**Background**

A large appliance manufacturer wants a round robot vacuum cleaner with a water tank for mopping. It will be sold for flats with hard floors, rugs and pets. Orders are renewed in yearly price talks, so bought units must be types that several makers offer. Volume is 60,000 a year. The maker is a contract appliance factory with moulding, machining, presswork, finishing, electronics and assembly, and the usual outside suppliers.

**Goals**

- Clean 50 m² in 40 minutes on one charge, drawing at most 45 W.
- Map rooms, also in the dark.
- Clean a strip at least 150 mm wide, with 2,500 Pa of suction at the fan.
- Sweep up to the wall on one side, and to within 30 mm of a square corner.
- Carry 0.25 kg of dirt and water: room for 0.25 litres of dust and 0.12 litres of water.
- Let the owner empty the bin, change the filter and clear hair without tools.

**Constraints**

- Turn in a 400 mm gap and pass under furniture 110 mm high.
- Weigh at most 4 kg.
- Cross door sills of 18 mm. Keep the brush on the floor over steps of 4 mm up and 2 mm down.
- Stop at stairs. Press on furniture with no more than 5 N before sensing it.
- Take the buyer's battery pack: 14.4 V, 2,600 mAh, 70 × 38 × 38 mm.
- Fit the buyer's dock: 19 V, 1 A, an infrared beacon, and two contact faces of 21 × 12 mm, 84 mm apart, 125.5 mm ahead of the robot's centre.
- Fit the buyer's mop plate, which needs 10 mm under the tail. It slides onto rails 167 mm apart and takes water 110 mm behind the centre, at 24 and 71 mm to each side. It is held by magnets 74 mm right and 93 mm behind, and 73 mm left and 88 mm behind.
- Meet IEC 60335-1 and 60335-2-2.

## Design

**What the floor asks of the robot**

I plan on 3.3 kg, and 3.55 kg with the payload, which is 35 N on the floor. Cleaning 50 m² in 40 minutes with a 166 mm brush needs 50 / (2,400 × 0.166) = 0.13 m/s on average. I drive at 0.2 m/s, which leaves more than a third of the time for turns and overlap. The pack holds 14.4 × 2.6 = 37 Wh, or 50 minutes at 45 W.

The hard cases are the 18 mm sill, the loose rug edge, and a full bin at the tail.

**Round, because it must turn between chair legs**

A square front would reach into corners. But the dock's contact faces reach 131.5 mm ahead of the centre, and chassis wall, bumper and stroke add 8.5 mm. With its corners 140 mm ahead, a body that turns inside 400 mm can be only 2 × √(200² − 140²) = 286 mm wide. The roller head (204 mm) and two wheel housings (43.5 mm each) take 291 mm side by side. Putting the head in front of the wheels would use the room of the battery and main board. A round body of 350 mm turns on the spot and holds them all.

One side brush at the front right makes up for the round front. It reaches 78 mm from its axis, 10 mm past the robot's flank. In a square corner it stops 23 mm short.

For mapping, a camera fails in the dark, so I use a lidar. Its turret stands 17.5 mm above the top panel and brings the height to 98 mm.

**Weight between battery and bin**

The bin slides out at the rear, so the battery goes at the front, 91.5 mm ahead of the axle. Moving it back to the axle would shift the centre of mass by 0.2 × 91.5 / 3.55 = 5 mm. By my estimate that is all the margin there is with a full bin and no mop plate. Water is therefore carried only with the mop plate on, whose cloth then supports the tail.

**Getting over a sill**

The bumper's lower edge is 20.5 mm high at the front. An 18 mm sill passes below it and meets the sloping strip behind, which lifts the nose. With the belly resting on the sill, fixed wheels would hang 8 mm clear, and more with the brush head on it. Each wheel therefore sits on a trailing arm, 51.9 mm long, that drops 25 mm.

The extension spring has a rate of 79,000 × 0.8⁴ / (8 × 6.2³ × 43) = 0.39 N/mm. Stretched by 30 mm, with 2.5 N of initial tension, it pulls about 14 N. Through its 30 mm lever that gives 14 × 30 / 52 = 8 N at the wheel. Each wheel carries more than that on level ground, so the arms rest on their upper stops. This fixes the ride height, but gives no cushioning on a level floor. With the arm fully down, the spring gives only about 5.5 N.

**Wheel drive**

Carpet drag of 0.15 × 35 N is about 5 N. Two wheels at 0.2 N m on a 35 mm radius push with 11 N. A 3 W motor at 5,200 rpm gives 5.5 mN m. Three spur stages make 56:1, and with about 73% efficiency that is 0.22 N m at the wheel.

At the 0.7 N m peak the last gear pair carries 0.7 / 0.0147 = 48 N, roughly 50 MPa at the pinion tooth's root. Acetal yields near 65 MPa, so the controller limits each motor's stall current to 1.4 A; the torque that this leaves is to be tested. The gears alternate between acetal and PA6. The cases are PA6-GF30, and both sides use the same case. Each axle runs in two sintered bushes.

**A head that follows the floor**

A head fixed to the chassis would have to clear a 4 mm step, and would then stand 4 mm off a hard floor. Mine swings on a pivot 55 mm ahead of the roller: 2.5° down and 5° up, or 2.4 and 4.8 mm. It rides on two felt pads. The roller presses 0.7 mm into the floor line. On a floor 2 mm lower the head tips onto the pads' rear edges. With these 31 mm behind the roller's axis, the roller would barely touch. The pads therefore lie crosswise and end 6 mm behind the axis: the roller drops by 2 × 55 / 61 = 1.8 mm and still presses 0.5 mm into the floor line.

A 385 motor drives it through 8:1 at 1,200 rpm. From 8 W at 9,600 rpm comes 8 mN m, or about 0.05 N m at the roller after losses. The roller is a sawn ABS tube with TPE vanes moulded over it and two bristle strips. The guard unlatches by hand, the roller shifts endwise and lifts out, and the side brush pulls off its square post.

Hair winds round the caster too, and a clip inside the chassis and a pressed pin would keep it there. So a rubber O-ring holds the stem: it is 6 mm across, and squeezes through the 5.2 mm bore when the owner pulls. The caster roller's pin snaps into the fork through a neck 0.3 mm narrower than itself. In each cheek a tongue 10 mm long and 2.4 mm thick gives way with about 8 N, so by my estimate the roller comes out with 25 N.

**Air, dust and water in one drawer**

A fan inside the bin would save a duct. But its housing, 70 mm across and 15 mm high, takes 0.06 of the 0.28 litres of dust room, which misses the target, and the owner rinses the bin. So the fan stays in the chassis. Air passes from the head through a silicone bellows into the bin, up through foam and a pleated filter, and forward through a duct to the fan. A second channel leads it to vents in the left rear wall. The lid's seal hangs 1.1 mm into the bin's 80 × 8 mm outlet and leaves 550 mm², a little less than the fan's 28 mm eye (616 mm²).

The bin is smoked polycarbonate, so the owner sees the levels. The tank wraps round the dust chamber: about 4,100 mm² × 37 mm is 0.15 litres. Its floor and top are welded ultrasonically. The pump's 5 ml/min empties it in 30 minutes, so the controller runs it for 45 seconds of each minute, and the water lasts 40 minutes.

**Sensing walls, stairs and hands**

The bumper gives 3.5 mm straight back, or 2.3 mm to a side and 1.9 mm back together. V-shaped slots centre it. At full stroke its two springs push with 2 × 0.2 N/mm × 9 mm = 3.6 N. Two switches tell left from right.

Four infrared sensors watch for stairs. The front pair looks down 25 mm ahead of the caster's contact with the floor. I allow 50 ms for sensor and controller, and brake with the wheels' 11 N, or 3.1 m/s². From 0.3 m/s that would take 15 + 15 = 30 mm, which is too far. The controller therefore limits the speed to 0.2 m/s, which takes 10 + 6.5 = 17 mm; the area needs only 0.13 m/s, but turns and overlap get less time. Just after reversing, the caster still points forward and touches the floor 21 mm further ahead, which leaves only 4 mm. Until it has swung round, the controller must hold the robot to 0.06 m/s, which takes 3 + 0.6 = 3.6 mm; over what distance is still to be worked out. There is no emergency stop button: lifting the robot trips the wheel-drop switches.

**Shapes that suit 60,000 a year**

At this volume nearly every plastic part is injection moulded. The bumper and the top frame have 2.5 mm walls and 1° of draft; most other mouldings have 1.5 to 3 mm and 0.6°. The rear walls' vents run straight across the robot, so that one slide a side forms them all. Foams, felts and rubber washers are die cut, the floor lip is extruded, and the charging pads are stamped brass with nickel plating.

Motors, fan, lidar, pump, sensors, switches, bearing, bushes and screws are bought.

**Wiring and assembly**

Leads run above the chassis floor, with slack at the moving arms and head. Only leads with the same pin-out have the same plug. Motor peaks add up to 7.1 A, behind a 10 A fuse.

Sensors, caster and side brush drive go into the chassis first. Wheel arms and roller head follow, then the wheel housings, fan, duct, bin and main board. The top is held 65 mm above the chassis while its two leads are plugged in. Bumper, battery and bottom cover come next; roller, guard and side brush go on last.

**Check against the brief**

- **Size:** met, 350 mm across and 98 mm high. The side brush's soft tufts sweep 224 mm from the centre, and bend in a 400 mm gap.
- **Mass:** met on an estimate of 3.3 kg, to be weighed.
- **Area and run time:** 50 minutes by calculation; the 50 m² is to be tested at 0.2 m/s, the top speed that stairs allow.
- **Power:** held to 45 W by the controller, to be tested. The ratings add up to 42.5 W without the electronics, but those of the wheel and roller motors are shaft power, so with all at full load the robot would draw more than 45 W. In steady driving the wheels need only 5 N × 0.2 m/s = 1 W. The controller measures the total and slows the fan, then the roller and wheels, whenever it nears 45 W, which costs suction, sweeping and time just then. Slowing the fan is enough: at 55% efficiency the wheel and roller motors draw 14 / 0.55 = 25 W at full load, the side brush 1.5 W, and the electronics with lidar and pump 0.6 A × 14.4 V = 9 W. That leaves about 9 W for the fan.
- **Mapping in the dark:** provided by the lidar, to be tested.
- **Cleaning width:** met, 166 mm, less a 5 mm notch in the vanes and bristles at each of the two guard wires.
- **Suction:** not met with all motors at full load: on 9 of its 25 W the fan gives only about 1,500 Pa. For 2,500 Pa it needs 19 W, so a way to save 10 W at the motors has still to be worked out, and the model doesn't have it. At full speed the fan is rated at 3,000 Pa, to be tested as installed, also when slowed to stay within 45 W.
- **Wall and corner:** met, 10 mm past the flank and 23 mm short of the corner.
- **Dust, water and payload:** met on room, 0.28 and 0.15 litres. Balance with 0.25 kg in the bin is the weak spot, and is to be tested. Starting off and a sill's slope eat into the 5 mm, so the centre of mass must first be worked out from weighed parts; if it lies too far back, the nose needs ballast.
- **Sill:** the nose clears 18 mm; the wheels' climb is to be tested. At a square edge a smooth wheel of 35 mm radius would need friction of tan 61° = 1.8, more than the tyre can be counted on to give, so the tread's blocks must catch the edge. If they slip, the tyre needs deeper ones.
- **Floor steps:** met upward, with 4.8 mm of travel at the roller. Met downward by calculation: the travel is 2.4 mm, and on a floor 2 mm lower the roller keeps 0.5 mm of press. How well it sweeps with that is to be tested.
- **Touch force:** 3.6 N from the springs; friction and switches are to be tested.
- **Stairs:** to be tested, above all at full speed and just after reversing.
- **Tool-free care:** met for bin, filter, roller and side brush, and by design for the caster and its roller, which pull out of their snap fits. The pull that these need, and their hold when the robot is lifted, are to be tested.
- **Battery, dock and mop plate:** met on position and size; docking is to be tested.
- **Several sources:** met for the wheel and roller motors, switches and hardware. The mountings of fan, lidar, side brush drive, pump and sensors are still to be confirmed with second makers.
- **Safety standards:** to be tested.
- **Volume:** the processes suit 60,000 a year; the machine hours that this takes aren't shown, and are to be worked out from the cycle times.

Please don't release the robot until tests show that it stops safely at stairs and keeps within 45 W, nor the moulds until the balance, the wheels' climb, the roller's press on a lower floor and the caster's hold are tested.

design.py (build123d, millimetres) builds the pieces and their assembly, and ends with product, the parts list, where each made piece names the folder of its shop programs. Its other words: bodies: what moves as one, the first standing still; joins: how the copies of a body hold; joints: a tree, each at 0 in the pose drawn; after: joints that move first; stops: copies that meet at the end of a range; couples: gears, screws, belts and cables; rolls: how it runs on the floor; springs: their two ends; cables: drawn only; order: each copy with the way it comes from, and how far; show: about six seconds of the product at work; along: threaded on before the wire is fixed; bends: pressed aside as the other moves; limbs: a latch, tab or flap that bends as part of its piece; yearly: how many are made in a year; spec: the ratings, loads, sizes and flows of such a product; drives: what moves each axis; tools: tool points with their payload. Part 1 of 4:

FILE: design.py
"""Round lidar robot vacuum and mop, with the mop plate taken off, and with the bin that is emptied by hand. It drives toward -y; +x is its left."""

import math
from functools import cache

from build123d import *


# ---- Moulding and screws
WALL, SKIN = 2, 2.5  # small mouldings, and the large shells
DRAFT = 0.6
SHELL_DRAFT = 1
SHUT_OFF = 3  # the lean of an opening's edges, where the mould's halves shut on each other
SHUT_OFF_SLOPE = math.tan(math.radians(SHUT_OFF))
VESTIGE = 0.7  # the room left for what stands proud of a gate
CORNER_R, ROOT_R = 1, 0.5  # inside corners between walls, and at the roots of ribs
PLAY = 0.2  # between mouldings
SIDES = (1, -1)  # left, right
BIG_PILOT, BIG_CLEAR, BIG_BOSS = 2.3, 3.2, 6.4  # for thread-forming screws of 2.9
SMALL_PILOT, SMALL_CLEAR, SMALL_BOSS = 1.75, 2.4, 5  # for thread-forming screws of 2.2
EAR_R, EAR_T = 4, 2

# ---- Body: radii and heights
BODY_R = 174
BAND_R = 175  # the bumper's low band
BELLY = 10  # ground clearance
FLAT_R = 150  # from here the underside rises
SKIRT = 17  # lower edge of the side walls
FLOOR, FLOOR_TOP, COVER_T = 19.5, 22.5, 3
COVER_TOP = BELLY + COVER_T
TUB_TOP = 48  # where the chassis wall meets the top frame
DECK, DECK_TOP = 75.5, 78
RIM_TOP, RIM_ROUND = 80, 5
TOP = 80.5
HEIGHT = 98
PANEL_R = 163
COVER_FRONT_R, COVER_REAR_R = 166, 171.2
REAR_START, REAR_CHAMFER = 13.5, 7  # where the rear wall begins

# ---- Bumper
STROKE, SWAY = 3.5, 2.5  # it gives straight back, and to either side
TUB_R, TUB_AT = 163.7, (0, STROKE - SWAY)  # the wall behind the bumper
BUMPER_END = 7
BAND_TOP, BAND_END = 28, -54
NOSE_Z = 20.5  # the lower edge rises toward the front, to pass over a threshold of 20
STRIP_R, STRIP_OUT = 165.6, BODY_R - SKIN - 0.3
TONGUE_TOP, STRIP_RIB_R, STRIP_TOP, STRIP_SEAT = FLOOR - PLAY, 166.8, 22.6, 21.8
STRIP_SCREW_R, STRIP_SCREW_ANGLES = 169, (-87, -57.5, -28.5, 0, 28.5, 57.5, 87)
STRIP_BOSS, STRIP_GATE_ANGLE = (24.4, 32), 14
GUIDE_POSTS, GUIDE_D, GUIDE_PLAY, GUIDE_SLOPE = [(79, -137), (160, -6)], 4, 0.8, 40  # the posts stand in V-shaped slots
SIDE_WINDOW_Y, SIDE_WINDOW_Z, SIDE_WINDOW = -33, 45, (17, 34)
FRONT_WINDOW_Z, FRONT_WINDOW = 54, (42, 22)
SPRING_X, SPRING_Z, SPRING_SEAT, SPIGOT = 66, 34, -138, (3.4, 4)
RETURN_D, RETURN_WIRE, RETURN_COILS, RETURN_FITTED, RETURN_FREE = 6.5, 0.45, 8, 18.5, 24
BUMP_SWITCH, PUSHER_X, PUSHER_TIP = (54, -144.5, 35), 62.2, -147.9  # x, y, and how far each switch is turned toward its own flank
SWITCH_SIZE, SWITCH_HOLES = (12.8, 6.5, 5.8), [(-3.25, 1.5), (3.25, 1.5)]  # subminiature microswitch: for a screw, and for a peg
SWITCH_SCREW, SWITCH_PILOT = (1.6, 9), 1.25

# ---- Vents in the rear walls
VENT_D, VENT_FIRST, VENT_STEP, VENT_COLUMNS = 2.3, 13, 1.75, 17  # angles behind the axle
VENT_LOW, VENT_PITCH, VENT_ROWS = 29, 4.8, 8

# ---- Underside
COVER_SCREWS = [(75, -106), (-75, -106), (-67, -18), (60, -4), (148, 42), (-148, 42), (109, 86), (-109, 86), (-64, -127)]
FLOOR_RIBS_X, FLOOR_RIBS_Y, SPACER_AT = (-96, -80, -52, -28, 24, 48, 76, 96), (-58, -40, -26, -10.5), (0, -18)
BULKHEADS = [[(37, -86, 145, -86), (53, -113, 125, -113), (62, -120, 62, -73), (83, -126, 83, -66), (110, -113, 110, -73)], [(-70, -86, -37, -86)]]
LOW_RIBS = [*((x, -62, x, -14) for x in (-80, -58, -40)), (-20, -68, -20, 5.4), *((-88, y, -4, y) for y in (-52, -32))]
SEALED, WIDE_WELL = COVER_SCREWS[3], COVER_SCREWS[-1]
WELL_D, WIDE_WELL_D = 7.2, 10
CLIFF_R, CLIFF_ANGLES, CLIFF_SLOT, CLIFF_SEAT, CLIFF_PLUG = 158, (-68.4, -14.9, 14.9, 68.4), (21, 6.2), 16.8, 8
CLIFF_SOCKET = (5.6, 3.2)  # three pins at 1.25
PAD_AT, PAD_SIZE, PAD_BEZEL, PAD_T, PAD_PROUD, PAD_FLANGE = (42, -125.5), (21, 12), (27, 18), 0.4, 0.6, 5.5
PAD_PEGS, PAD_POSTS, PAD_PEG_D, PEG_TIP, PAD_WIRE = [(-7.5, 9), (0, -9)], [(7.5, 9)], 2, COVER_TOP - 1, (0, 9)
LABEL_AT, LABEL_SIZE, LABEL_T = (0, -47.5), (99, 40), 0.25
DOME_AT, DOME_R, DOME_TOP_R, DOME_H = (-95.5, -89.5), 33.5, 21, 2.4

# ---- Wheels and gear arms
TYRE_R, TYRE_W, TREAD, BLOCKS, HUB_R = 35, 20, 2.5, 20, 30
TYRE_X = 107  # inner face: the track is 234
AXLE_Y = 2
WHEEL_OPENING = [(105.5, -42), (144.3, -42), (144.3, 23), (131, 23), (131, 43.5), (105.5, 43.5)]
WHEEL_STAGES = [(0.5, 12, 48), (0.6, 12, 48), (0.7, 12, 42)]  # module, pinion, wheel: 56 to 1
SHIFT, BACKLASH = 0.3, 0.08  # in modules
GEAR_U = [sum(m * (a + b) / 2 for m, a, b in WHEEL_STAGES[:k]) for k in range(4)]  # motor, two clusters, axle
ARM = GEAR_U[-1]
ARM_TILT, ARM_DROP = 3.3, 29.4  # at ride height, and how far it swings down
PIVOT_Y, PIVOT_Z = AXLE_Y - ARM * math.cos(math.radians(ARM_TILT)), TYRE_R + ARM * math.sin(math.radians(ARM_TILT))
CASE_X, CASE_H, LID_T, LID_SINK, CASE_WALL = 128, 12.8, 2.2, 1, 1.6
CASE_PIVOT_R, CASE_AXLE_R, CASE_CORNER_R = 15.2, 17.6, CASE_WALL / 2
LAYER_A, LAYER_B = (2.5, 7), (7.7, 12.3)  # the two planes of gears in a case
CASE_SCREWS = [(-11.5, 0), (42.5, 15.1), (42.5, -15.1)]
SLEEVE_R, STUB_D, NOSE = 14.2, 8, 11.5  # the arm's two trunnions, and the axle's bearing boss
PIN_D, PIN_L, PIN_FLOOR = 2, 14, 0.8  # the gears' pins stand in blind holes
AXLE_D, AXLE_HEX, AXLE_TIP_D, BUSH_D, BUSH_L = 5, 7, 4.5, 8, 4
HUB_HEX, HUB_DISH_D, HUB_DISH = 4.2, 22, 2  # the wheel sits on a hexagon, behind a clip that lies in a dish
BUSH_Z, AXLE_HEAD = LAYER_A[0] - PLAY - BUSH_L, (LAYER_A[0], LAYER_A[1] - 1)
WHEEL_MOTOR_D, WHEEL_MOTOR_L, WHEEL_MOTOR_HOLES = 24.4, 31, 8.5  # 370 can
LEVER_L, LEVER_W, LEVER_LEAN = 31, 7, 12
HOOD = [(103, -68), (146.5, -68), (146.5, 26), (133.5, 26), (133.5, 46), (103, 46)]
HOOD_IN, HOOD_OUT, HOOD_TOP = HOOD[0][0], HOOD[1][0], 57
HOOD_SCREWS = [(132, -72.5), (151, 12), (116, 50.5)]
LEVER_X = CASE_X + CASE_H + LID_T / 2
HOOK_Y, DROP_SWITCH = 17.8, (137.5, -34.5, 0)
PULL_D, PULL_WIRE, PULL_COILS, PULL_FREE, PULL_TENSION = 7, 0.8, 43, 46, 2.5  # suspension spring: its free length is inside the hooks, its initial tension in N

# ---- Caster
CASTER_Y, CASTER_WELL_R, CASTER_ROOF, CASTER_SOCKET = -138, 23, 35.5, 49.5
TRAIL, BARREL_R, BARREL_END_R, BARREL_W, CASTER_PIN_D, CASTER_PIN_L = 10.5, 12, 9, 22.5, 2.5, 30
FORK_R, FORK_W, FORK_TOP, STEM_FOOT = 22, 32, 27, 34

# ---- Main roller, its housing and guard
ROLLER_Y, ROLLER_Z, ROLLER_R = 31, 19.5, 20.2  # the head rides on its felt pads, and the floor bends vanes and bristles back by 0.7
MOUTH_X, MOUTH_W, MOUTH_FRONT, MOUTH_REAR = 4, 168, 14.5, 45.6
GUARD_X, GUARD_FRONT, GUARD_REAR, GUARD_TOP, GUARD_LOW, GUARD_T = 102, 8.2, 71.5, 9.8, 4.2, 1.8
SKID_LOW, SKID_HEEL = 1.5, 66
WIRE_X, WIRE_Y, WIRE_D, WIRE_LEG, WIRE_BEND = (MOUTH_X - 29, MOUTH_X + 29), (13.4, 45), 1, 6, 1
LATCH_X, LATCH_W, LATCH_Y, LATCH_BOW = (MOUTH_X - 52.5, MOUTH_X + 52.5), 15, (56.4, 68), 20
FELT_X, FELT_Y, FELT_SIZE = (MOUTH_X - 91, MOUTH_X + 91), ROLLER_Y + 3.25, (11.5, 6, 1.5)  # close behind the roller's axis, so that it follows a floor 2 lower
TUNNEL_R, TROUGH_X = 21, (-86.5, 101.3)
ROLLER_L, SHIELD_D, SHIELD_T, TUBE_D, TUBE_WALL, SLEEVE_D = 169.6, 26, 1.6, 18, 1.5, 23.8
BRISTLE_T, BRISTLE_FOOT = 1.8, (9.8, 10.8, 3.2)  # a row's T-shaped foot: its two radii, and its width
VEE, VEE_PHASE, DOG_SQUARE, CAP_SIZE, CAP_L = 31, 5.5, 8.5, 12, 5.4  # the vanes' twist
CAP_X = MOUTH_X + ROLLER_L / 2 + 0.8
ROLLER_STAGES = [(0.7, 12, 42), (0.8, 14, 32)]  # 8 to 1
ROLLER_U = [sum(m * (a + b) / 2 for m, a, b in ROLLER_STAGES[:k]) for k in range(3)]
ROLLER_CASE_R, ROLLER_TILT = (14.5, 17.4, 15.5), 37
ROLLER_STUB_TIP, ROLLER_STUB_FLOOR = CASE_H + 1 - VESTIGE, CASE_H + 1  # the gap between them takes the vestige of the gear's gate
ROLLER_CASE_SCREWS = [(-12, 0), (30, 14.1), (30, -14.1)]
ROLLER_CASE_EARS = [(34, 44.6), (57, 14.6)]  # y, z
ROLLER_MOTOR_D, ROLLER_MOTOR_L, ROLLER_MOTOR_HOLES = 27.7, 38, 8  # 385 can
FLOAT_Y, FLOAT_Z, FLOAT_PEG_Y, FLOAT_D = -24, 28.5, 2, 4.4
FLOAT_DROP, FLOAT_LIFT = 2.5, 5  # degrees below and above the level floor: 2.4 and 4.8 at the roller
SPOUT_W, SPOUT_Z, SPOUT_END, FOLD = 68, (24.5, 37), 58, 3.5
THROAT_NOTCH = (MOUTH_X - SPOUT_W / 2 - 1.2, MOUTH_X + SPOUT_W / 2 + 1.2)  # in the bay's wall
BARB_W, BARB_Y, BARB_OUT = 62, 56.8, 2.6  # along the spout's two flat sides, for the throat's cuff

# ---- Side brush
BRUSH_AT, BRUSH_R, BRUSH_ARM_R, BRUSH_HUB_R, BRUSH_DROOP, BRUSH_POST = (-106, -100), 78, 38, 14, 7, 5
BRUSH_CLICK = (8.6, 9.8)  # a bead in the hub, and a groove in the post
BRUSH_ARM_Z, TUFT_T = 7.1, 1.6  # the arms' middle, on the axis: they aim the tufts' tips 3.2 below the floor, which bends them flat
BRUSH_DRIVE_R, BRUSH_DRIVE_TURN, BRUSH_DRIVE_EARS = 14, 43.5, [(10, 20), (10, -20), (39, 0)]

# ---- Air path
BLOWER_AT, BLOWER_R, BLOWER_Z, BLOWER_EYE = (44, -30), 35, (32, 47.1), 14
BLOWER_EARS, BLOWER_EAR_R, GROMMET_T = (135, 200, 305), 41, 1.5
EYELET_D, EYELET_FLANGE, GROMMET_SET = 4.4, (9, 0.5), 1.3  # each ear floats between two rubber washers, whose squeeze a spacer eyelet sets
BLOWER_SEAT, EYELET_TOP = BLOWER_Z[0] - GROMMET_SET, BLOWER_Z[0] + EAR_T + GROMMET_SET
NOZZLE_X, NOZZLE_END = (61, 79), -7
DUCT_Z, DUCT_WALL = (48.5, 60), 1.5
DUCT_MOUTH, DUCT_EARS = (MOUTH_X - 42, MOUTH_X + 42), [(-8, -2), (87, -4)]
SPEAKER_AT, SPEAKER_D = (-130, 80), 28
FOAM_AT, FOAM_TURN, FOAM_SIZE = (133, 88), -55, (50, 53, 6)

# ---- Bin and tank
BAY_EDGE, BAY_X, BAY_WALL, BAY_TOP = [(91, 73.2), (104.4, 175)], 102, (73.2, 75.2), 62
BIN_R, BIN_FRONT, BIN_FLOOR, BIN_LID_T = 173, 77, FLOOR_TOP + PLAY, 2.4
BIN_X, BIN_ROOF, THROAT_END = BAY_X - 0.5, BAY_TOP + 3.6, BAY_WALL[1] + 1
SUMP = [(90, BIN_FRONT), (93.6, 114), (69, 128.5), (42, 141)]
SUMP_FLOOR = BELLY + 2.5
DUST_X, DUST_REAR, TRAY_Z = 78.8, 144, 46.5  # 0.3 litres
FILTER_Y, FILTER_SIZE, PREFILTER_T, PREFILTER_SQUEEZE = 108, (136, 35, 8.4), 3, 0.3  # the clean air passes down between the filter and the lid's lip, to the outlet
TRAY_T, COLLAR, GRID_T, FRAME_SQUEEZE = 2, 2.5, 1.6, 0.25  # the filter's rubber frame is squeezed on both sides of its wall
HINGE_Y, HINGE_D, HINGE_L, LID_SWING, LID_TAB_Y = 138.4, 4, 2.4, 135, 74.5
SEAL_W, SEAL_Z, SEAL_SQUEEZE = 3, (56.9, 59.9), 0.8  # the lid's foam ring
CLASP_X, CLASP_W, CLASP_Y, CLASP_Z, CLASP_BEND = 60, 6, 75.1, 53, 7.5  # two hooks on the lid, over lugs on the front wall
BEAD_W, BEAD_H, BEAD_DRAFT = 0.7, 0.4, 30  # energy directors for the ultrasonic welds, drawn unmelted: each plate sinks by their height
GRIP_X, GRIP_Z = (34, 94), (53, 56)  # a groove along the rear wall, on each side of the latch
TANK_SCREW, TANK_PIN, TANK_MAGNETS = (47.5, 135), (57, 129.5), [(-74, 93), (73, 88)]
OUTLET_Y, OUTLETS = 110, [(-71, 1.6), (-24, 1.2), (24, 1.2), (71, 1.6)]
PUMP_X, PUMP_Y, DRAIN, FILL_AT, FILL_D = -85, (97, 105), (85, 110), (90, 100), 12
CONTACT_X, CONTACT_Z = (-85, -93), 55
CATCH_X, CATCH_Y, CATCH_Z, CATCH_LUG, CATCH_TRAVEL = 21, 158, (27, 52), 1.5, 3.5
CATCH_SCREW, CATCH_COVER_TOP, CATCH_SPRING_Y = (31.7, 155.7), 44, 165
CATCH_HOOK_W, CATCH_BITE, CATCH_RAMP = 20, 1.8, 2.5  # the hook: its width, how far it stands behind the rib, and the rise of its lead-in
YOKE_SLOT, YOKE_BAR = (CATCH_Y + 0.55, CATCH_Y + 4.05), 2.4  # in the tank's top, round the hook's stem

# ---- Lidar, keys and electrics
LIDAR_AT, TURRET_R, TURRET_BASE_R, TURRET_WINDOW = (0, -18), 37, 40, (81.5, 90.5)
LIDAR_SCREW_R, LIDAR_EAR, LIDAR_FLANGE_R, TURRET_LUG = 44, 66, 50, (0, LIDAR_AT[1] + 34.7)
PANEL_GATE = (0, 46)
KEYS_AT, KEYS_SIZE, KEY_PITCH = (0, -110), (21, 45), 20
KEY_PEG, KEY_SCREW, KEY_BOARD_Z, KEY_BOARD_SIZE = 19, 26, 67.2, (28, 60)
KEY_PEG_D, KEY_EYE_D, KEY_SLOT = 2.44, 2.5, 3.3  # the cap's round eye places it, and its slotted eye only aims it
BOARD_AT, BOARD_SIZE, BOARD_Z, BOARD_T = (0, -110), (140, 62), 56.5, 1.6
BOARD_SCREWS = [(62, -86), (-62, -86), (50, -134), (-50, -134)]
BATTERY_AT, BATTERY_SIZE, BATTERY_LEAD_Z = (0, -89.5), (70, 38, 38), 30  # four 18650 cells
PLUG_BAY = (-57.5, -101.5, -77.5)  # beside the pack, for its plug and lead: outer end, front and rear
# The main board's side-entry sockets: the place along an edge, and the pins. Only those with the same pin-out take the same plug: JST EH for the two
# brushes, PicoBlade for speaker, pump, lidar and wall sensor, Micro-Latch for the pads, Micro-Fit for the battery, JST PH for the rest
REAR_SOCKETS = {"right drop": (-53, 2), "speaker": (-45.5, 2), "pump": (-38.5, 3), "right wheel": (-27, 6), "roller": (-15, 2), "lidar": (-6, 5), "battery": (12, 5), "blower": (27.5, 4), "left wheel": (40.5, 6), "left drop": (53, 2)}
FRONT_SOCKETS = {"right bump": (-41, 2), "right front cliff": (-32, 3), "right pad": (-22.5, 3), "dock receiver": (0, 5), "left pad": (23, 2), "left front cliff": (32, 3), "left bump": (41, 2)}
RIGHT_SOCKETS = {"side brush": (-94.5, 2), "right side cliff": (-103.5, 3), "right eye": (-114, 4)}
LEFT_SOCKETS = {"left eye": (-94, 3), "left side cliff": (-103.5, 3)}
SOCKETS = {  # x, y, the way that it faces, pins
    **{name: (x, BOARD_AT[1] + s * BOARD_SIZE[1] / 2, (0, s), pins) for s, row in zip(SIDES, (REAR_SOCKETS, FRONT_SOCKETS)) for name, (x, pins) in row.items()},
    **{name: (s * BOARD_SIZE[0] / 2, y, (s, 0), pins) for s, row in zip(SIDES, (LEFT_SOCKETS, RIGHT_SOCKETS)) for name, (y, pins) in row.items()},
}
KEY_SOCKET = (24, -110)  # top entry
SOCKET_PEG_D, SOCKET_PEGS = 3, (3.85, 4.6)  # of the battery's socket: to each side, and from the edge
PILLARS, PILLAR_TOP = [(80, -128), (152, 60), (113, 115)], 64
EYE_X, EYE_SCREW_Y, EYE_FOOT = 151.5, -20, (8, 14)  # the sensors behind the side windows
FRONT_EYE_Y, FRONT_EYE_Z, FRONT_EYE_SCREW = -154, 46, (14, -148)
EYE_PEG = 3  # each of the three is aimed by a peg as well as its screw


# ---- Outlines and features that the pieces are built from

def both(points):
    """The points on the left, and their images on the right."""
    return [(s * x, y) for s in SIDES for x, y in points]


def sided(points, side):
    return [(side * x, y) for x, y in points]


def polar(r, angle, at=(0, 0)):
    return at[0] + r * math.cos(math.radians(angle)), at[1] + r * math.sin(math.radians(angle))


def ahead(r, angle):
    """A place at an angle to the left of straight ahead, turned so that its -y looks outward."""
    return Rot(0, 0, angle) * Pos(0, -r)


def poly(points, r=0):
    face = Face(Wire.make_polygon(points))
    face = face if face.normal_at().Z > 0 else Face(Wire.make_polygon(points[::-1]))
    return face.fillet_2d(r, face.vertices()) if r else face


def rect(x0, x1, y0, y1, r=0):
    return poly([(x0, y0), (x1, y0), (x1, y1), (x0, y1)], r)


def centred(w, h, at=(0, 0), r=0):
    return rect(at[0] - w / 2, at[0] + w / 2, at[1] - h / 2, at[1] + h / 2, r)


def bars(runs, width):
    """Ribs along x or y, each from x0, y0 to x1, y1."""
    return Sketch() + [centred(x1 - x0 or width, y1 - y0 or width, ((x0 + x1) / 2, (y0 + y1) / 2)) for x0, y0, x1, y1 in runs]


def disc(r, at=(0, 0)):
    return Pos(*at) * Face(Wire.make_circle(r))


def hexagon(across):
    return poly([polar(across / math.sqrt(3), 60 * k) for k in range(6)])


def hull(*circles):
    """The outline of a band round circles (x, y, r), taken anticlockwise."""
    pairs = list(zip(circles, circles[1:] + circles[:1]))
    out = [math.degrees(math.atan2(b[1] - a[1], b[0] - a[0]) - math.acos((a[2] - b[2]) / math.dist(a[:2], b[:2]))) for a, b in pairs]
    edges = []
    for k, (a, b) in enumerate(pairs):
        sweep = (out[k] - out[k - 1]) % 360
        edges.append(Edge.make_three_point_arc(*(polar(a[2], out[k - 1] + sweep * f, a) for f in (0, 0.5, 1))))
        edges.append(Edge.make_line(polar(a[2], out[k], a), polar(b[2], out[k], b)))
    return Face(Wire(edges))


def slot(a, b, width):
    return hull((*a, width / 2), (*b, width / 2))


def oval(w, h, at=(0, 0)):
    dx, dy = max(w - h, 0) / 2, max(h - w, 0) / 2
    return slot((at[0] - dx, at[1] - dy), (at[0] + dx, at[1] + dy), min(w, h))


def grown(outline, by):
    return Face(outline.face().outer_wire().offset_2d(by, kind=Kind.INTERSECTION))


# Outlines lie in x, y along "z"; in y, z along "x"; in x, z along "y".
PLANES = {"z": (Plane.XY, 1), "x": (Plane.YZ, 1), "y": (Plane.XZ, -1)}


def prism(outline, start, end, draft=DRAFT, along="z"):
    """The outline extruded from start to end, narrowing by the draft."""
    (plane, sign), solids = PLANES[along], []
    for face in outline.faces():
        way = Vector(0, 0, sign * (end - start))
        solid = Solid.extrude(Pos(0, 0, sign * start) * face, way)
        if draft:
            solid = solid.draft([f for f in solid.faces() if abs(f.normal_at().Z) < 1e-6], Plane((0, 0, sign * start), z_dir=way), draft)
        solids.append(plane.location * solid)
    return Part(solids)


def rod(d, start, end, at=(0, 0), draft=DRAFT, along="z"):
    return prism(disc(d / 2, at), start, end, draft, along)


def turned(profile, at=(0, 0)):
    """A profile of (r, z) revolved about the upright through at."""
    face = poly(profile) if isinstance(profile, list) else profile
    return Part([Pos(*at) * Solid.revolve(Plane.XZ.location * face, 360, Axis.Z)])


def across(profile, plan, start, end, draft=DRAFT):
    """A side profile carried across a plan whose walls have draft."""
    return prism(profile, -2 * BODY_R, 2 * BODY_R, 0, "x") & prism(plan, start, end, draft)


def pad(outline, start, end, draft=DRAFT, along="z"):
    add(prism(outline, start, end, draft, along))


def pocket(outline, start, end, draft=DRAFT, along="z"):
    add(prism(outline, start, end, draft, along), mode=Mode.SUBTRACT)


def bosses(d, start, end, places=((0, 0),), draft=DRAFT, along="z"):
    add([rod(d, start, end, at, draft, along) for at in places])


def holes(d, start, end, places=((0, 0),), draft=DRAFT, along="z"):
    add([rod(d, start, end, at, draft, along) for at in places], mode=Mode.SUBTRACT)


def cut(*shapes):
    add(list(shapes), mode=Mode.SUBTRACT)


def lead_in(d, mouth, way, places=((0, 0),), size=0.4):
    """A chamfer at the mouth of upright holes; way is +1 where the hole runs up from it."""
    cut(*(turned([(0, mouth), (d / 2 + size, mouth), (d / 2 - size, mouth + way * 2 * size), (0, mouth + way * 2 * size)], at) for at in places))


def inside_corners(builder, low=-HEIGHT, high=HEIGHT, but=(HEIGHT, HEIGHT)):
    """The sharp inside corners of the piece so far that lie wholly between two heights, but for those between two others."""
    between = lambda edge, z0, z1: all(z0 - 0.01 < (edge @ f).Z < z1 + 0.01 for f in (0, 0.5, 1))
    sides = {}
    for face in builder.faces():
        for edge in face.edges():
            sides.setdefault(edge, []).append((edge, face))
    corners = ShapeList()
    for (edge, face), (_, other) in (pair for pair in sides.values() if len(pair) == 2):
        hollow = face.normal_at(edge @ 0.5).cross(other.normal_at(edge @ 0.5)).dot(edge % 0.5) < -0.2
        if hollow and between(edge, low, high) and not between(edge, *but):
            corners.append(edge)
    return corners


def gear_outline(module, teeth, pinion):
    """Involute teeth of 20 degrees. A pinion has a tooth on +x, a wheel a gap."""
    shift, alpha, pitch = SHIFT if pinion else -SHIFT, math.radians(20), module * teeth / 2
    base, root, tip = pitch * math.cos(alpha), pitch - module * (1.25 - shift), pitch + module * (shift + (0.9 if pinion else 1))
    involute = lambda a: math.tan(a) - a
    half = lambda r: math.degrees((math.pi / 2 + 2 * shift * math.tan(alpha) - BACKLASH) / teeth + involute(alpha) - involute(math.acos(min(base / r, 1))))
    radii, edges = (max(root, base), (max(root, base) + tip) / 2, tip), []
    for k in range(teeth):
        middle = (k + (0 if pinion else 0.5)) * 360 / teeth
        for s in SIDES:
            edges.append(Edge.make_three_point_arc(*(polar(r, middle + s * half(r)) for r in radii)))
            if root < base:
                edges.append(Edge.make_line(polar(root, middle + s * half(root)), polar(base, middle + s * half(base))))
        edges.append(Edge.make_line(polar(tip, middle - half(tip)), polar(tip, middle + half(tip))))
        edges.append(Edge.make_line(polar(root, middle + half(root)), polar(root, middle + 360 / teeth - half(root))))
    return Face(Wire(edges))


# ---- The skin

@cache
def belly(lift=0):
    """All that lies above the underside with its dome, raised by lift."""
    slope, far = (SKIRT - BELLY) / (BODY_R - FLAT_R), 2 * BODY_R
    low, edge = BELLY + lift, SKIRT + lift
    with BuildPart() as skin:
        bosses(2 * far - 2, low, TOP, draft=0)
        add(turned([(0, low - DOME_H), (DOME_TOP_R, low - DOME_H), (DOME_R, low), (0, low)], DOME_AT))
        add(turned([(0, 0), (FLAT_R - low / slope, 0), (BODY_R, edge), (far, edge), (far, HEIGHT), (0, HEIGHT)]), mode=Mode.INTERSECT)
    return skin.part


def shell_r(z, inset=0):
    return BODY_R - inset - (z - SKIRT) * math.tan(math.radians(SHELL_DRAFT))


def shell_profile(inset):
    top = RIM_TOP - inset
    profile = poly([(0, SKIRT), (shell_r(SKIRT, inset), SKIRT), (shell_r(top, inset), top), (0, top)])
    return profile.fillet_2d(RIM_ROUND - inset, profile.vertices().group_by(Axis.Y)[-1].sort_by(Axis.X)[-1:])


@cache
def shell(inset=0):
    """The drum that bumper and rear walls are cut from, with its rounded rim."""
    return turned(shell_profile(inset))


def rear_half(inset=0):
    """What lies behind the bumper's ends, with the two chamfered corners."""
    x, y, reach = BODY_R - REAR_CHAMFER - 0.4 * inset, REAR_START + inset, 3 * REAR_CHAMFER
    half = [(x, y), (x + reach, y + reach), (x + reach, 2 * BODY_R)]
    return poly(half + sided(half, -1)[::-1])


def roller_and_bay():
    """The opening for the brush guard, which runs on into the bin's bay."""
    half = [(GUARD_X + 0.6, GUARD_FRONT - 1.3), (GUARD_X + 0.6, BAY_WALL[0]), *BAY_EDGE]
    return poly(half + sided(half, -1)[::-1])


def cliff_places():
    """Each sensor's plug is offset, away from its neighbours in the chassis."""
    return [ahead(CLIFF_R, a) * Rot(0, 0, turn) for a, turn in zip(CLIFF_ANGLES, (180, 0, 180, 0))]


def on_pads(spots):
    return [(x + u, y + v) for x, y in both([PAD_AT]) for u, v in spots]


def make_bottom_cover():
    outline = disc(COVER_FRONT_R) + (disc(COVER_REAR_R) & rear_half(SKIN + 0.6))
    wells = {at: WIDE_WELL_D if at == WIDE_WELL else WELL_D for at in COVER_SCREWS}
    hub_r, collar_top = BRUSH_HUB_R + 1.7, FLOOR - PLAY
    with BuildPart() as cover:
        add(belly() - belly(COVER_T))
        add(prism(outline, 0, FLOOR, 0), mode=Mode.INTERSECT)
        pocket(rect(-BODY_R, BODY_R, -BODY_R, REAR_START + SKIN + 0.6), SKIRT - PLAY, FLOOR, 0)  # the bumper's strip slides here
        # The front rim is bevelled, to carry on the strip's ramp
        cut(turned([(COVER_FRONT_R - 5, SKIRT - 4.2), (BODY_R, SKIRT - 4.2), (BODY_R, SKIRT - 1.2), (COVER_FRONT_R, SKIRT - 1.2)]) & prism(rect(-BODY_R, BODY_R, -BODY_R, REAR_START), 0, FLOOR, 0))
        # Collars, screw wells and ribs on the inside
        upright = [rod(d + 3.4, 0, FLOOR, at) for at, d in wells.items()]
        strip_way = prism(disc(BODY_R) - disc(STRIP_R - 2 * SWAY), SKIRT - PLAY, FLOOR, 0)
        upright += [rod(2 * hub_r + 3.4, 0, collar_top, BRUSH_AT) - strip_way, rod(5, 0, FLOOR)]
        upright += [place * prism(oval(24.4, 9.4), 0, CLIFF_SEAT) for place in cliff_places()]
        upright += [prism(grown(poly(sided(WHEEL_OPENING, s)), 1.7) - rect(s * (CASE_X - 1.5), s * 150, -50, -41), 0, collar_top) for s in SIDES]
        upright += [prism(rect(TROUGH_X[0] + 2, GUARD_X + 3, GUARD_FRONT - 3.2, GUARD_FRONT - 1.5), 0, collar_top)]
        add(Part().fuse(*upright) & belly(SKIN / 2))
        holes(PAD_PEG_D + 1, COVER_TOP, PEG_TIP - 0.3, on_pads(PAD_PEGS), 0)
        holes(4.8, COVER_TOP, PEG_TIP - VESTIGE, [SPACER_AT], 0)
        # Openings
        pocket(roller_and_bay(), 0, FLOOR, 0)
        cut(*(prism(poly(sided(WHEEL_OPENING, s)), BELLY - 1, FLOOR) for s in SIDES))
        holes(2 * CASTER_WELL_R + 1, 0, FLOOR, [(0, CASTER_Y)], 0)
        holes(2 * hub_r, BELLY - DOME_H, FLOOR, [BRUSH_AT])
        cut(*(rod(d, BELLY - DOME_H, FLOOR - WALL, at) for at, d in wells.items()))
        holes(BIG_CLEAR, FLOOR - WALL, FLOOR, COVER_SCREWS, 0)
        cut(*(place * prism(oval(*CLIFF_SLOT), BELLY, FLOOR) for place in cliff_places()))
        cut(*(prism(centred(PAD_SIZE[0] + 0.4, PAD_SIZE[1] + 2, at), BELLY, COVER_TOP, 0) for at in both([PAD_AT])))
        # Shallow recesses: round the cliff windows, ahead of the caster, the pads' bezels, the label and the seal
        scoop = poly([(-21, CASTER_Y - 10), (-11, CASTER_Y - 25.5), (11, CASTER_Y - 25.5), (21, CASTER_Y - 10)])
        cut(Part().fuse(prism(scoop, 0, FLOOR, 0), *(place * prism(oval(24, 9), 0, FLOOR, 0) for place in cliff_places())) - belly(0.6))
        cut(turned([(0, BELLY - 0.3), (CASTER_WELL_R + 5.5, BELLY - 0.3), (CASTER_WELL_R, BELLY + 0.9), (0, BELLY + 0.9)], (0, CASTER_Y)))
        for at in both([PAD_AT]):
            pocket(centred(*PAD_BEZEL, at, 3.5) - centred(PAD_BEZEL[0] - 1.6, PAD_BEZEL[1] - 1.6, at, 2.7), BELLY, BELLY + 0.6, 0)
        pocket(centred(*LABEL_SIZE, LABEL_AT, 3), BELLY, BELLY + 2 * LABEL_T, 0)
        holes(WELL_D + 1.8, BELLY, BELLY + 2 * LABEL_T, [SEALED], 0)
    return cover.part


def make_label():
    with BuildPart() as label:
        pad(centred(LABEL_SIZE[0] - 0.6, LABEL_SIZE[1] - 0.6, r=2.7), 0, LABEL_T, 0)
    return label.part


def make_seal():
    with BuildPart() as seal:
        bosses(WELL_D + 1.4, 0, LABEL_T, draft=0)
    return seal.part


def make_charging_pad():
    """A hat section; its face lies on z = 0."""
    half, rise = PAD_SIZE[1] / 2 + 2 * PAD_T, COVER_T + PAD_PROUD
    with BuildPart() as contact:
        with BuildSketch(Plane.YZ) as section:
            Polygon((0, 0), (half, 0), (half, rise), (half + PAD_FLANGE, rise), (half + PAD_FLANGE, rise + PAD_T), (half - PAD_T, rise + PAD_T), (half - PAD_T, PAD_T), (0, PAD_T), align=None)
            for corner, radius in (((half, 0), 2 * PAD_T), ((half - PAD_T, PAD_T), PAD_T), ((half, rise), PAD_T), ((half - PAD_T, rise + PAD_T), 2 * PAD_T)):
                fillet(section.vertices().sort_by_distance(corner)[0], radius)
            mirror(about=Plane.YZ)
        extrude(amount=PAD_SIZE[0] / 2, both=True)
        holes(PAD_PEG_D, 0, rise + 1, PAD_PEGS, 0)
    return contact.part


def brush_drive_place():
    return Pos(*BRUSH_AT, FLOOR_TOP) * Rot(0, 0, BRUSH_DRIVE_TURN)


def brush_drive_screws():
    return [tuple((brush_drive_place() * Pos(*at)).position)[:2] for at in BRUSH_DRIVE_EARS]


def blower_screws():
    return [polar(BLOWER_EAR_R, a, BLOWER_AT) for a in BLOWER_EARS]


def cradle(width, seat_r, y, z, top, side, x0, x1):
    """A rib that fills a notch of the wheel housing from below, and carries a trunnion."""
    return prism(rect(side * x0, side * x1, y - width / 2, y + width / 2), FLOOR_TOP, top) - rod(2 * seat_r, side * (x0 - 1), side * (x1 + 1), (y, z), 0, "x")


def stand(at, top):
    """A hollow post for a screw from above."""
    add(rod(7.6, FLOOR_TOP, top, at))
    cut(rod(4.4, FLOOR, top - 9, at), rod(BIG_PILOT, top, top - 9, at))


def on_switch(at, spots, side):
    """Places on a microswitch that lies at x, y and is turned so far."""
    return sided([polar(v, at[2] + 90, polar(u, at[2], at)) for u, v in spots], side)


def switch_seat(at, top, side):
    """A boss below the wall for a microswitch's screw, and a peg that locates it."""
    screw, peg = on_switch(at, SWITCH_HOLES, side)
    low = top + SWITCH_SIZE[2] - SWITCH_SCREW[1]
    bosses(3.8, top, low, [screw], 0)
    holes(SWITCH_PILOT, top, low, [screw], 0)
    bosses(1.9, top, top + 3, [peg], 0)


def battery_notch():
    """The battery's lead, with its plug, comes into the plug's bay here."""
    return prism(rect(PLUG_BAY[0] + 1, PLUG_BAY[0] + 16, PLUG_BAY[2] - 2, PLUG_BAY[2] + 5), FLOOR, BATTERY_LEAD_Z + 8, SHUT_OFF)


def spigot_window(side):
    """The mould's steel reaches through the floor to the underside of a spring's spigot."""
    top = SPRING_Z - SPIGOT[0] / 2
    flared = prism(centred(SPIGOT[0] + 0.4, 2 * SPIGOT[1] + 0.4, (side * SPRING_X, SPRING_SEAT)), top, FLOOR, -SHUT_OFF)
    return flared & prism(rect(-BODY_R, BODY_R, -BODY_R, SPRING_SEAT + 0.4), FLOOR, SPRING_Z)

def make_chassis():
    tub, rear = disc(TUB_R, TUB_AT), rect(-BODY_R, BODY_R, REAR_START - 0.3, BODY_R)
    low_bosses = both(HOOD_SCREWS) + brush_drive_screws() + both([(EYE_X, EYE_SCREW_Y)])
    battery = centred(BATTERY_SIZE[0] + 1.6, BATTERY_SIZE[1] + 1.6, BATTERY_AT, 5)
    plug_bay = rect(PLUG_BAY[0], 0, *PLUG_BAY[1:], 3)
    battery_roof, caster = COVER_TOP + BATTERY_SIZE[2] + 1.4, [(0, CASTER_Y)]
    peg_drop = (FLOAT_PEG_Y - FLOAT_Y) * math.sin(math.radians(FLOAT_DROP))
    with BuildPart() as chassis:
        # The tub: floor, wall, caster well and battery pocket, with the bulkheads that tie them to the board's stands; low ribs stiffen the open floor
        pad(tub, FLOOR, FLOOR_TOP, 0)
        pad(tub - disc(TUB_R - SKIN, TUB_AT), FLOOR_TOP, TUB_TOP)
        bosses(2 * CASTER_WELL_R + 3.2, FLOOR_TOP, CASTER_ROOF + WALL, caster)
        pad(grown(battery, WALL) + grown(plug_bay, WALL), FLOOR_TOP, battery_roof + 1.6)
        add([prism(bars(runs, WALL) & disc(TUB_R - 1, TUB_AT), FLOOR_TOP, TUB_TOP - 0.5) for runs in BULKHEADS])
        pad(bars(LOW_RIBS, 1.5), FLOOR_TOP, FLOOR_TOP + 9)
        fillet(inside_corners(chassis, but=(FLOOR_TOP + 9, TUB_TOP)), CORNER_R)
        # Ribs under the floor space the bottom cover
        pad(bars([(-98, y, 98, y) for y in FLOOR_RIBS_Y] + [(x, FLOOR_RIBS_Y[0] - 8, x, -3.5) for x in FLOOR_RIBS_X], 1.5), FLOOR, COVER_TOP + PLAY)
        fillet(inside_corners(chassis, COVER_TOP, FLOOR), ROOT_R)
        # Behind the bumper only the floor runs on; its openings
        cut(prism(rear, FLOOR_TOP, TUB_TOP, -DRAFT), prism(rear, FLOOR, FLOOR_TOP, 0))
        pad(disc(TUB_R - 3.2, TUB_AT) + (disc(COVER_REAR_R - PLAY) & rear_half(SKIN + 0.4)), FLOOR, FLOOR_TOP, 0)
        openings = [roller_and_bay(), rect(-GUARD_X - 0.6, TROUGH_X[0] + 1, -2.5, GUARD_FRONT)]
        openings += [poly(sided(WHEEL_OPENING, s)) + rect(s * (CASE_X - 1), s * WHEEL_OPENING[1][0], PIVOT_Y - 7, 0) for s in SIDES]
        cut(*(prism(opening, FLOOR, FLOOR_TOP, 0) for opening in openings))
        # Well and pocket are open below
        holes(2 * CASTER_WELL_R, FLOOR, CASTER_ROOF, caster)
        pocket(battery + plug_bay, FLOOR, battery_roof)
        fillet(inside_corners(chassis, CASTER_ROOF, CASTER_ROOF) + inside_corners(chassis, battery_roof, battery_roof), CORNER_R)
        # The front wall is notched for the sensors' view and for the bumper's springs and pushers
        notches = [prism(rect(s * (BUMP_SWITCH[0] - 11), s * (SPRING_X + 6.5), -BODY_R, SPRING_SEAT), TUB_TOP, FLOOR_TOP) for s in SIDES]
        notches += [prism(centred(40, SIDE_WINDOW[0], (s * TUB_R, SIDE_WINDOW_Y)), TUB_TOP, SIDE_WINDOW_Z - SIDE_WINDOW[1] / 2) for s in SIDES]
        notches += [prism(centred(FRONT_WINDOW[0], 40, (0, -TUB_R)), TUB_TOP, FRONT_WINDOW_Z - FRONT_WINDOW[1] / 2)]
        cut(*notches)
        # Its root is relieved where wheel housings, side sensors and the side brush's motor stand close to it
        seats = [poly(sided(HOOD, s), 3) for s in SIDES] + [centred(*EYE_FOOT, at) for at in both([(EYE_X, SIDE_WINDOW_Y)])] + [disc(BRUSH_DRIVE_R, BRUSH_AT)]
        cut(*(prism(seat, FLOOR_TOP, FLOOR_TOP + CORNER_R, -10) for seat in seats))
        # The bin's bay; its front wall is notched for throat, duct and contacts, and for the lid's hooks, so that the bin can be pushed past its latch
        bay = rect(-BAY_X - 2.4, BAY_X + 2.4, BAY_WALL[0], 133) - rect(-BAY_X, BAY_X, BAY_WALL[1], BODY_R)
        pad(bay, FLOOR_TOP, BAY_TOP, 0.52)
        pad(rect(-BAY_X, BAY_X, *BAY_WALL), FLOOR, FLOOR_TOP, 0)
        fillet([edge for edge in inside_corners(chassis, FLOOR_TOP) if edge.center().Y > BAY_WALL[0] and abs(edge.center().X) > BAY_X - 1], ROOT_R)
        pad(rect(-BAY_EDGE[0][0] + 1, BAY_EDGE[0][0] - 1, *BAY_WALL), FLOOR, BELLY + 3)
        clasps = [((s * CLASP_X - CLASP_W - 1, s * CLASP_X + CLASP_W + 1), CLASP_Z - 4) for s in SIDES]
        for (x0, x1), low in ((THROAT_NOTCH, SPOUT_Z[0] - 1.5), ((DUCT_MOUTH[0] - 0.4, DUCT_MOUTH[1] + 0.4), DUCT_Z[0]), ((CONTACT_X[1] - 3, CONTACT_X[0] + 3), CONTACT_Z - 4), *clasps):
            pocket(rect(x0, x1, BAY_WALL[0] - 2, BAY_WALL[1] + 2), low, BAY_TOP, -DRAFT)
        # The caster stem's socket; two posts on the well carry the dock receiver
        bosses(9.5, CASTER_ROOF + WALL, CASTER_SOCKET, caster)
        bosses(BIG_BOSS, CASTER_ROOF + WALL, FRONT_EYE_Z, [FRONT_EYE_SCREW])
        bosses(4.6, CASTER_ROOF + WALL, FRONT_EYE_Z, sided([FRONT_EYE_SCREW], -1))
        holes(AXLE_D + PLAY, CASTER_ROOF, CASTER_SOCKET, caster, 0)
        holes(BIG_PILOT, FRONT_EYE_Z, CASTER_ROOF, [FRONT_EYE_SCREW])
        lead_in(AXLE_D + PLAY, CASTER_ROOF, 1, caster)
        lead_in(AXLE_D + PLAY, CASTER_SOCKET, -1, caster, 0.2)  # lets the stem's O-ring in when the caster is pulled out
        for at, z in [((s * EYE_X, SIDE_WINDOW_Y), FLOOR_TOP) for s in SIDES] + [(*sided([FRONT_EYE_SCREW], -1), FRONT_EYE_Z)]:
            add(turned([(0, z), (EYE_PEG / 2, z), (EYE_PEG / 2, z + 2), (EYE_PEG / 2 - 0.5, z + 2.5), (0, z + 2.5)], at))
        # Two posts on the battery pocket's roof bear the main board
        bosses(4, battery_roof + 1.6, BOARD_Z, [(-20, BATTERY_AT[1] - 15), (20, BATTERY_AT[1] - 15)], 0)
        cut(battery_notch())
        # Pillars for the top frame, stands for board, blower and duct
        bosses(11, FLOOR_TOP, PILLAR_TOP, both(PILLARS))
        holes(7.4, FLOOR, PILLAR_TOP - WALL, both(PILLARS))
        holes(BIG_CLEAR, PILLAR_TOP - WALL, PILLAR_TOP, both(PILLARS), 0)
        for at, top in [(at, BOARD_Z) for at in BOARD_SCREWS] + [(at, DUCT_Z[0]) for at in DUCT_EARS]:
            stand(at, top)
        bosses(7.6, FLOOR_TOP, BLOWER_SEAT, blower_screws())
        holes(BIG_PILOT, BLOWER_SEAT, FLOOR, blower_screws())
        # Bosses for the bottom cover, and below the floor for the modules
        bosses(BIG_BOSS, FLOOR_TOP, FLOOR + 9, COVER_SCREWS)
        holes(BIG_PILOT, FLOOR, FLOOR + 9, COVER_SCREWS)
        bosses(BIG_BOSS, FLOOR, FLOOR_TOP - 7.5, low_bosses)
        holes(BIG_PILOT, FLOOR_TOP, FLOOR_TOP - 7.5, low_bosses)
        # Guide posts of the bumper's strip; a pilot for the cover; posts and pegs that carry the charging pads
        bosses(GUIDE_D, FLOOR, SKIRT, both(GUIDE_POSTS), 0)
        bosses(4.4, FLOOR, PEG_TIP, [SPACER_AT])
        holes(4, FLOOR, FLOOR + 0.4, draft=0)  # clears the stub of the cover's sprue
        bosses(3.6, FLOOR, COVER_TOP + PAD_T, on_pads(PAD_PEGS + PAD_POSTS))
        peg_r, flange = PAD_PEG_D / 2 + 0.04, COVER_TOP + PAD_T
        add([turned([(0, flange), (peg_r, flange), (peg_r, PEG_TIP + 0.6), (peg_r - 0.3, PEG_TIP), (0, PEG_TIP)], at) for at in on_pads(PAD_PEGS)])
        for s in SIDES:
            add([cradle(2 * SLEEVE_R - 0.6, SLEEVE_R + 0.1, PIVOT_Y, PIVOT_Z, PIVOT_Z - 7, s, HOOD_IN, HOOD_IN + WALL),
                 cradle(STUB_D - 0.2, STUB_D / 2 + 0.1, PIVOT_Y, PIVOT_Z, PIVOT_Z - 3, s, HOOD_OUT - WALL, HOOD_OUT),
                 cradle(FLOAT_D - 0.2, FLOAT_D / 2 + 0.1, FLOAT_Y, FLOAT_Z, FLOAT_Z - 1.9, s, HOOD_IN, HOOD_IN + WALL)])
            pad(centred(WALL, FLOAT_D - 0.2, (s * (HOOD_IN + WALL / 2), FLOAT_PEG_Y)), FLOOR_TOP, FLOAT_Z - FLOAT_D / 2 - peg_drop, 0)
            # Seat of a bumper spring, with two gussets and a spigot
            seat = centred(13, WALL, (s * SPRING_X, SPRING_SEAT + WALL / 2)) + centred(1.4, 6, (s * (SPRING_X + 5.8), SPRING_SEAT + 3)) + centred(1.4, 6, (s * (SPRING_X - 5.8), SPRING_SEAT + 3))
            pad(seat, FLOOR_TOP, SPRING_Z + 5)
            pad(centred(SPIGOT[0], SPIGOT[1] + 1, (s * SPRING_X, SPRING_SEAT - SPIGOT[1] / 2 + 0.5)), SPRING_Z - SPIGOT[0] / 2, SPRING_Z + SPIGOT[0] / 2)
            cut(spigot_window(s))
            switch_seat(BUMP_SWITCH, FLOOR_TOP, s)
        # Rib ahead of the roller, the speaker's ring, and the ribs that hold the exhaust foam
        pad(rect(-40, 92, GUARD_FRONT - 3.2, GUARD_FRONT - 1.6), FLOOR_TOP, FLOOR_TOP + 5)
        pad(disc(SPEAKER_D / 2 + 1.4, SPEAKER_AT) - disc(SPEAKER_D / 2 + 0.1, SPEAKER_AT), FLOOR_TOP, FLOOR_TOP + 3, 0)
        with Locations(Pos(*FOAM_AT) * Rot(0, 0, FOAM_TURN)):
            add([prism(centred(8, 1.6, (u, v * (FOAM_SIZE[2] / 2 + 0.8))), FLOOR_TOP, FLOOR_TOP + 14) for u in (-16, 16) for v in SIDES])
            add([prism(centred(1.4, 5, (s * (FOAM_SIZE[0] / 2 + 0.7), 0)), FLOOR_TOP, FLOOR_TOP + 14) for s in SIDES])
        # Ways through the floor: side brush, the cliff sensors' sockets, which are pressed in, and the pads' wires with their plugs
        holes(12.4, FLOOR, FLOOR_TOP, [BRUSH_AT], 0)
        for place in cliff_places():
            socket = centred(*CLIFF_SOCKET, (CLIFF_PLUG, 0))
            cut(place * prism(grown(socket, -0.04), FLOOR, FLOOR_TOP + CORNER_R, 0), place * prism(grown(socket, 0.4), FLOOR, FLOOR + 0.6, 45))
        holes(8, FLOOR, FLOOR_TOP, on_pads([PAD_WIRE]), 0)
    return chassis.part


def lidar_screws():
    return [polar(LIDAR_SCREW_R, 90 * k, LIDAR_AT) for k in range(4)]


def key_screws():
    return [(KEYS_AT[0], KEYS_AT[1] + s * KEY_SCREW) for s in SIDES]


def vent_places():
    """Staggered rows on a rear wall, as y and z."""
    return [(polar(BODY_R, VENT_FIRST + VENT_STEP * (k + row % 2 / 2))[1], VENT_LOW + row * VENT_PITCH) for row in range(VENT_ROWS) for k in range(VENT_COLUMNS - row % 2)]


def frame_drum(inset=0):
    """It carries the chassis wall on up, behind the bumper."""
    skirt_r = TUB_R + (TUB_TOP - SKIRT) * math.tan(math.radians(SHELL_DRAFT))
    return rod(2 * (skirt_r - inset), SKIRT, DECK_TOP - inset, TUB_AT, SHELL_DRAFT)


@cache
def frame_room():
    """The inside of the top frame."""
    drum = frame_drum(SKIN)
    room = (shell(SKIN) & prism(rear_half(SKIN), SKIRT, DECK, SHELL_DRAFT)) + drum.fillet(SKIN / 2, drum.edges().group_by(Axis.Z)[-1])
    return room.fillet(WALL, [edge for edge in room.edges() if edge.bounding_box().size.Z > TUB_TOP and abs(edge.center().X) > TUB_R])


def frame_notches():
    """Open below: the front under the joint with the chassis, the bay, and the sensors' view."""
    return [prism(rect(-2 * BODY_R, 2 * BODY_R, -2 * BODY_R, REAR_START + 0.6), 0, TUB_TOP),
            prism(rect(-BAY_X - 0.6, BAY_X + 0.6, 125, 2 * BODY_R), 0, BIN_ROOF),
            prism(centred(4 * BODY_R, SIDE_WINDOW[0], (0, SIDE_WINDOW_Y)), SIDE_WINDOW_Z + SIDE_WINDOW[1] / 2, TUB_TOP - 1, -SHUT_OFF),
            prism(centred(FRONT_WINDOW[0], 40, (0, -TUB_R)), FRONT_WINDOW_Z + FRONT_WINDOW[1] / 2, TUB_TOP - 1, -SHUT_OFF)]


def make_top_frame():
    recess = DECK - WALL
    with BuildPart() as frame:
        add(shell() & prism(rear_half(), SKIRT, TOP, SHELL_DRAFT))
        add(frame_drum())
        holes(2 * PANEL_R + 2.4, DECK_TOP, TOP, draft=0)
        cut(frame_room(), *frame_notches())
        # A groove cores the rim from below
        pocket((disc(shell_r(DECK, SKIN) - 1.2) - disc(PANEL_R + 4)) & rear_half(2 * SKIN), DECK, RIM_TOP - SKIN, 3)
        # Ribs under the deck; those over the bay guide the bin, and the cross rib takes its latch
        ribs = [prism(rect(s * x - 0.7, s * x + 0.7, BAY_WALL[1], end), DECK, BIN_ROOF) for s in SIDES for x, end in ((20, CATCH_Y + 4.5), (60, 153))]
        ribs += [prism(centred(2 * BAY_X, 1.4, (0, BAY_WALL[1])), DECK, BIN_ROOF), prism(rect(-26, 26, CATCH_Y + 3.7, CATCH_Y + 5.7), DECK, BIN_ROOF)]
        ribs += [prism(rect(s * x - 0.7, s * x + 0.7, y0, y1), DECK, recess - 2) for s in SIDES for x, y0, y1 in ((30, -150, -74), (60, -140, BAY_WALL[1]), (96, -120, BAY_WALL[1]), (20, 40, BAY_WALL[1]))]
        ribs += [prism(centred(192, 1.4, (0, y)), DECK, recess - 2) for y in (-74, 40)] + [prism(centred(200, 1.4, (0, y)), DECK, BIN_ROOF) for y in (100, 125)]
        ribs += [prism(rect(s * x0, s * x1, y - 0.7, y + 0.7), DECK, recess - 2) for s in SIDES for x0, x1, y in ((30, 110, -110), (60, 96, -36), (60, 96, 2))]
        add(ribs)
        pad(rect(*CONTACT_X[::-1], BAY_WALL[1] - 1.5, BAY_WALL[1] + 0.7), DECK, CONTACT_Z + 4.1)  # holds the contact block down
        bosses(BIG_BOSS, DECK, PILLAR_TOP, both(PILLARS))
        holes(BIG_PILOT, PILLAR_TOP, recess, both(PILLARS))
        lead_in(BIG_PILOT, PILLAR_TOP, 1, both(PILLARS))
        holes(6, DECK_TOP, DECK_TOP - VESTIGE, [PANEL_GATE], 30)  # clears the stub of the panel's sprue
        # Recess for the turret's flange, with a water collar and a locating lug; collars down to the lidar
        bosses(2 * (LIDAR_FLANGE_R + WALL + PLAY), DECK, recess, [LIDAR_AT], 0)
        holes(2 * (LIDAR_FLANGE_R + PLAY), DECK, DECK_TOP, [LIDAR_AT], 0)
        bosses(69, DECK, RIM_TOP, [LIDAR_AT])
        bosses(4.4, DECK, RIM_TOP, [TURRET_LUG])
        holes(65, RIM_TOP, recess, [LIDAR_AT])
        bosses(10, recess, LIDAR_EAR + EAR_T, lidar_screws())
        holes(BIG_BOSS + 0.4, DECK, LIDAR_EAR + EAR_T, lidar_screws())
        lead_in(BIG_BOSS + 0.4, DECK, -1, lidar_screws())
        # Keys
        pocket(oval(KEYS_SIZE[0] - 2.8, KEYS_SIZE[1] - 2.8, KEYS_AT), DECK, DECK_TOP, 0)
        peg = [(0, DECK), (KEY_PEG_D / 2, DECK), (KEY_PEG_D / 2, DECK - 2), (KEY_PEG_D / 2 - 0.5, DECK - 2.5), (0, DECK - 2.5)]
        add([turned(peg, (KEYS_AT[0] + s * KEY_PEG, KEYS_AT[1])) for s in SIDES])
        bosses(SMALL_BOSS, DECK, KEY_BOARD_Z + BOARD_T, key_screws())
        holes(SMALL_PILOT, KEY_BOARD_Z + BOARD_T, DECK - 0.5, key_screws())
        # Vents, which run across the robot as the mould's slides do, and not square to the wall
        cut(*(rod(VENT_D, s * (math.sqrt(BODY_R**2 - y**2) - 7), s * (math.sqrt(BODY_R**2 - y**2) + 2), (y, z), -SHELL_DRAFT, "x") for s in SIDES for y, z in vent_places()))
    return frame.part


def make_top_panel():
    with BuildPart() as panel:
        bosses(2 * PANEL_R, DECK_TOP, TOP, draft=3)
        chamfer(panel.edges().group_by(Axis.Z)[-1], 0.6)
        holes(2 * TURRET_BASE_R + 0.6, DECK_TOP, TOP, [LIDAR_AT], 0)
        lead_in(2 * TURRET_BASE_R + 0.6, DECK_TOP, 1, [LIDAR_AT], 0.8)  # clears the fillet at the turret's flange
        pocket(oval(KEYS_SIZE[0] + 0.3, KEYS_SIZE[1] + 0.3, KEYS_AT), DECK_TOP, TOP, 0)
        pocket(oval(KEYS_SIZE[0] + 2 * VESTIGE, KEYS_SIZE[1] + 2 * VESTIGE, KEYS_AT), DECK_TOP, DECK_TOP + 1.2)  # clears the bezel's gate
    return panel.part


def turret_room():
    low, high = TURRET_WINDOW
    return turned([(0, DECK), (TURRET_R + 0.6, DECK), (TURRET_R + 0.5, low), (TURRET_R, high), (0, high)])


def make_turret():
    """A cap on four flared posts, over a ring whose flange lies under the top panel."""
    low, high = TURRET_WINDOW
    screws = [polar(LIDAR_SCREW_R, 90 * k) for k in range(4)]
    with BuildPart() as turret:
        add(turned([(0, high), (TURRET_R, high), (TURRET_R - 0.2, HEIGHT - 1), (TURRET_R - 1.2, HEIGHT), (0, HEIGHT)]))
        add(turned([(0, DECK), (LIDAR_FLANGE_R, DECK), (LIDAR_FLANGE_R, DECK_TOP), (TURRET_BASE_R, DECK_TOP), (TURRET_BASE_R, TOP), (TURRET_BASE_R - 0.6, low), (0, low)]))
        flare = turned([(30, low), (TURRET_BASE_R - 0.6, low), (TURRET_R + 1.4, high), (TURRET_R - 0.6, high + 5), (30, high + 5)])
        add([flare & (Rot(0, 0, 45 + 90 * k) * prism(rect(TURRET_R - 4, TURRET_BASE_R + 2, -2.5, 2.5), low, HEIGHT)) for k in range(4)])
        cut(turret_room(), rod(2 * (TURRET_R - WALL), high, HEIGHT - WALL, draft=SHELL_DRAFT))
        fillet(inside_corners(turret, HEIGHT - WALL) + inside_corners(turret, DECK, DECK_TOP), CORNER_R)
        pocket(rect(-TURRET_R, TURRET_R, LIDAR_FLANGE_R - VESTIGE, BODY_R), DECK, DECK_TOP, -DRAFT)  # a flat for the gate
        pocket(disc(TURRET_R - 2) - disc(TURRET_R - 2.6), HEIGHT, HEIGHT - 0.3, 0)
        bosses(BIG_BOSS, DECK, LIDAR_EAR + EAR_T + PLAY, screws)
        holes(BIG_PILOT, LIDAR_EAR + EAR_T + PLAY, DECK + 0.5, screws)
    return turret.part


def make_key_bezel():
    with BuildPart() as bezel:
        pad(oval(*KEYS_SIZE), DECK_TOP, TOP + 0.3, 0)
        chamfer(bezel.edges().group_by(Axis.Z)[-1], 0.4)
        pocket(oval(KEYS_SIZE[0] - 2.8, KEYS_SIZE[1] - 2.8), DECK_TOP, TOP + 1, 0)
    return bezel.part
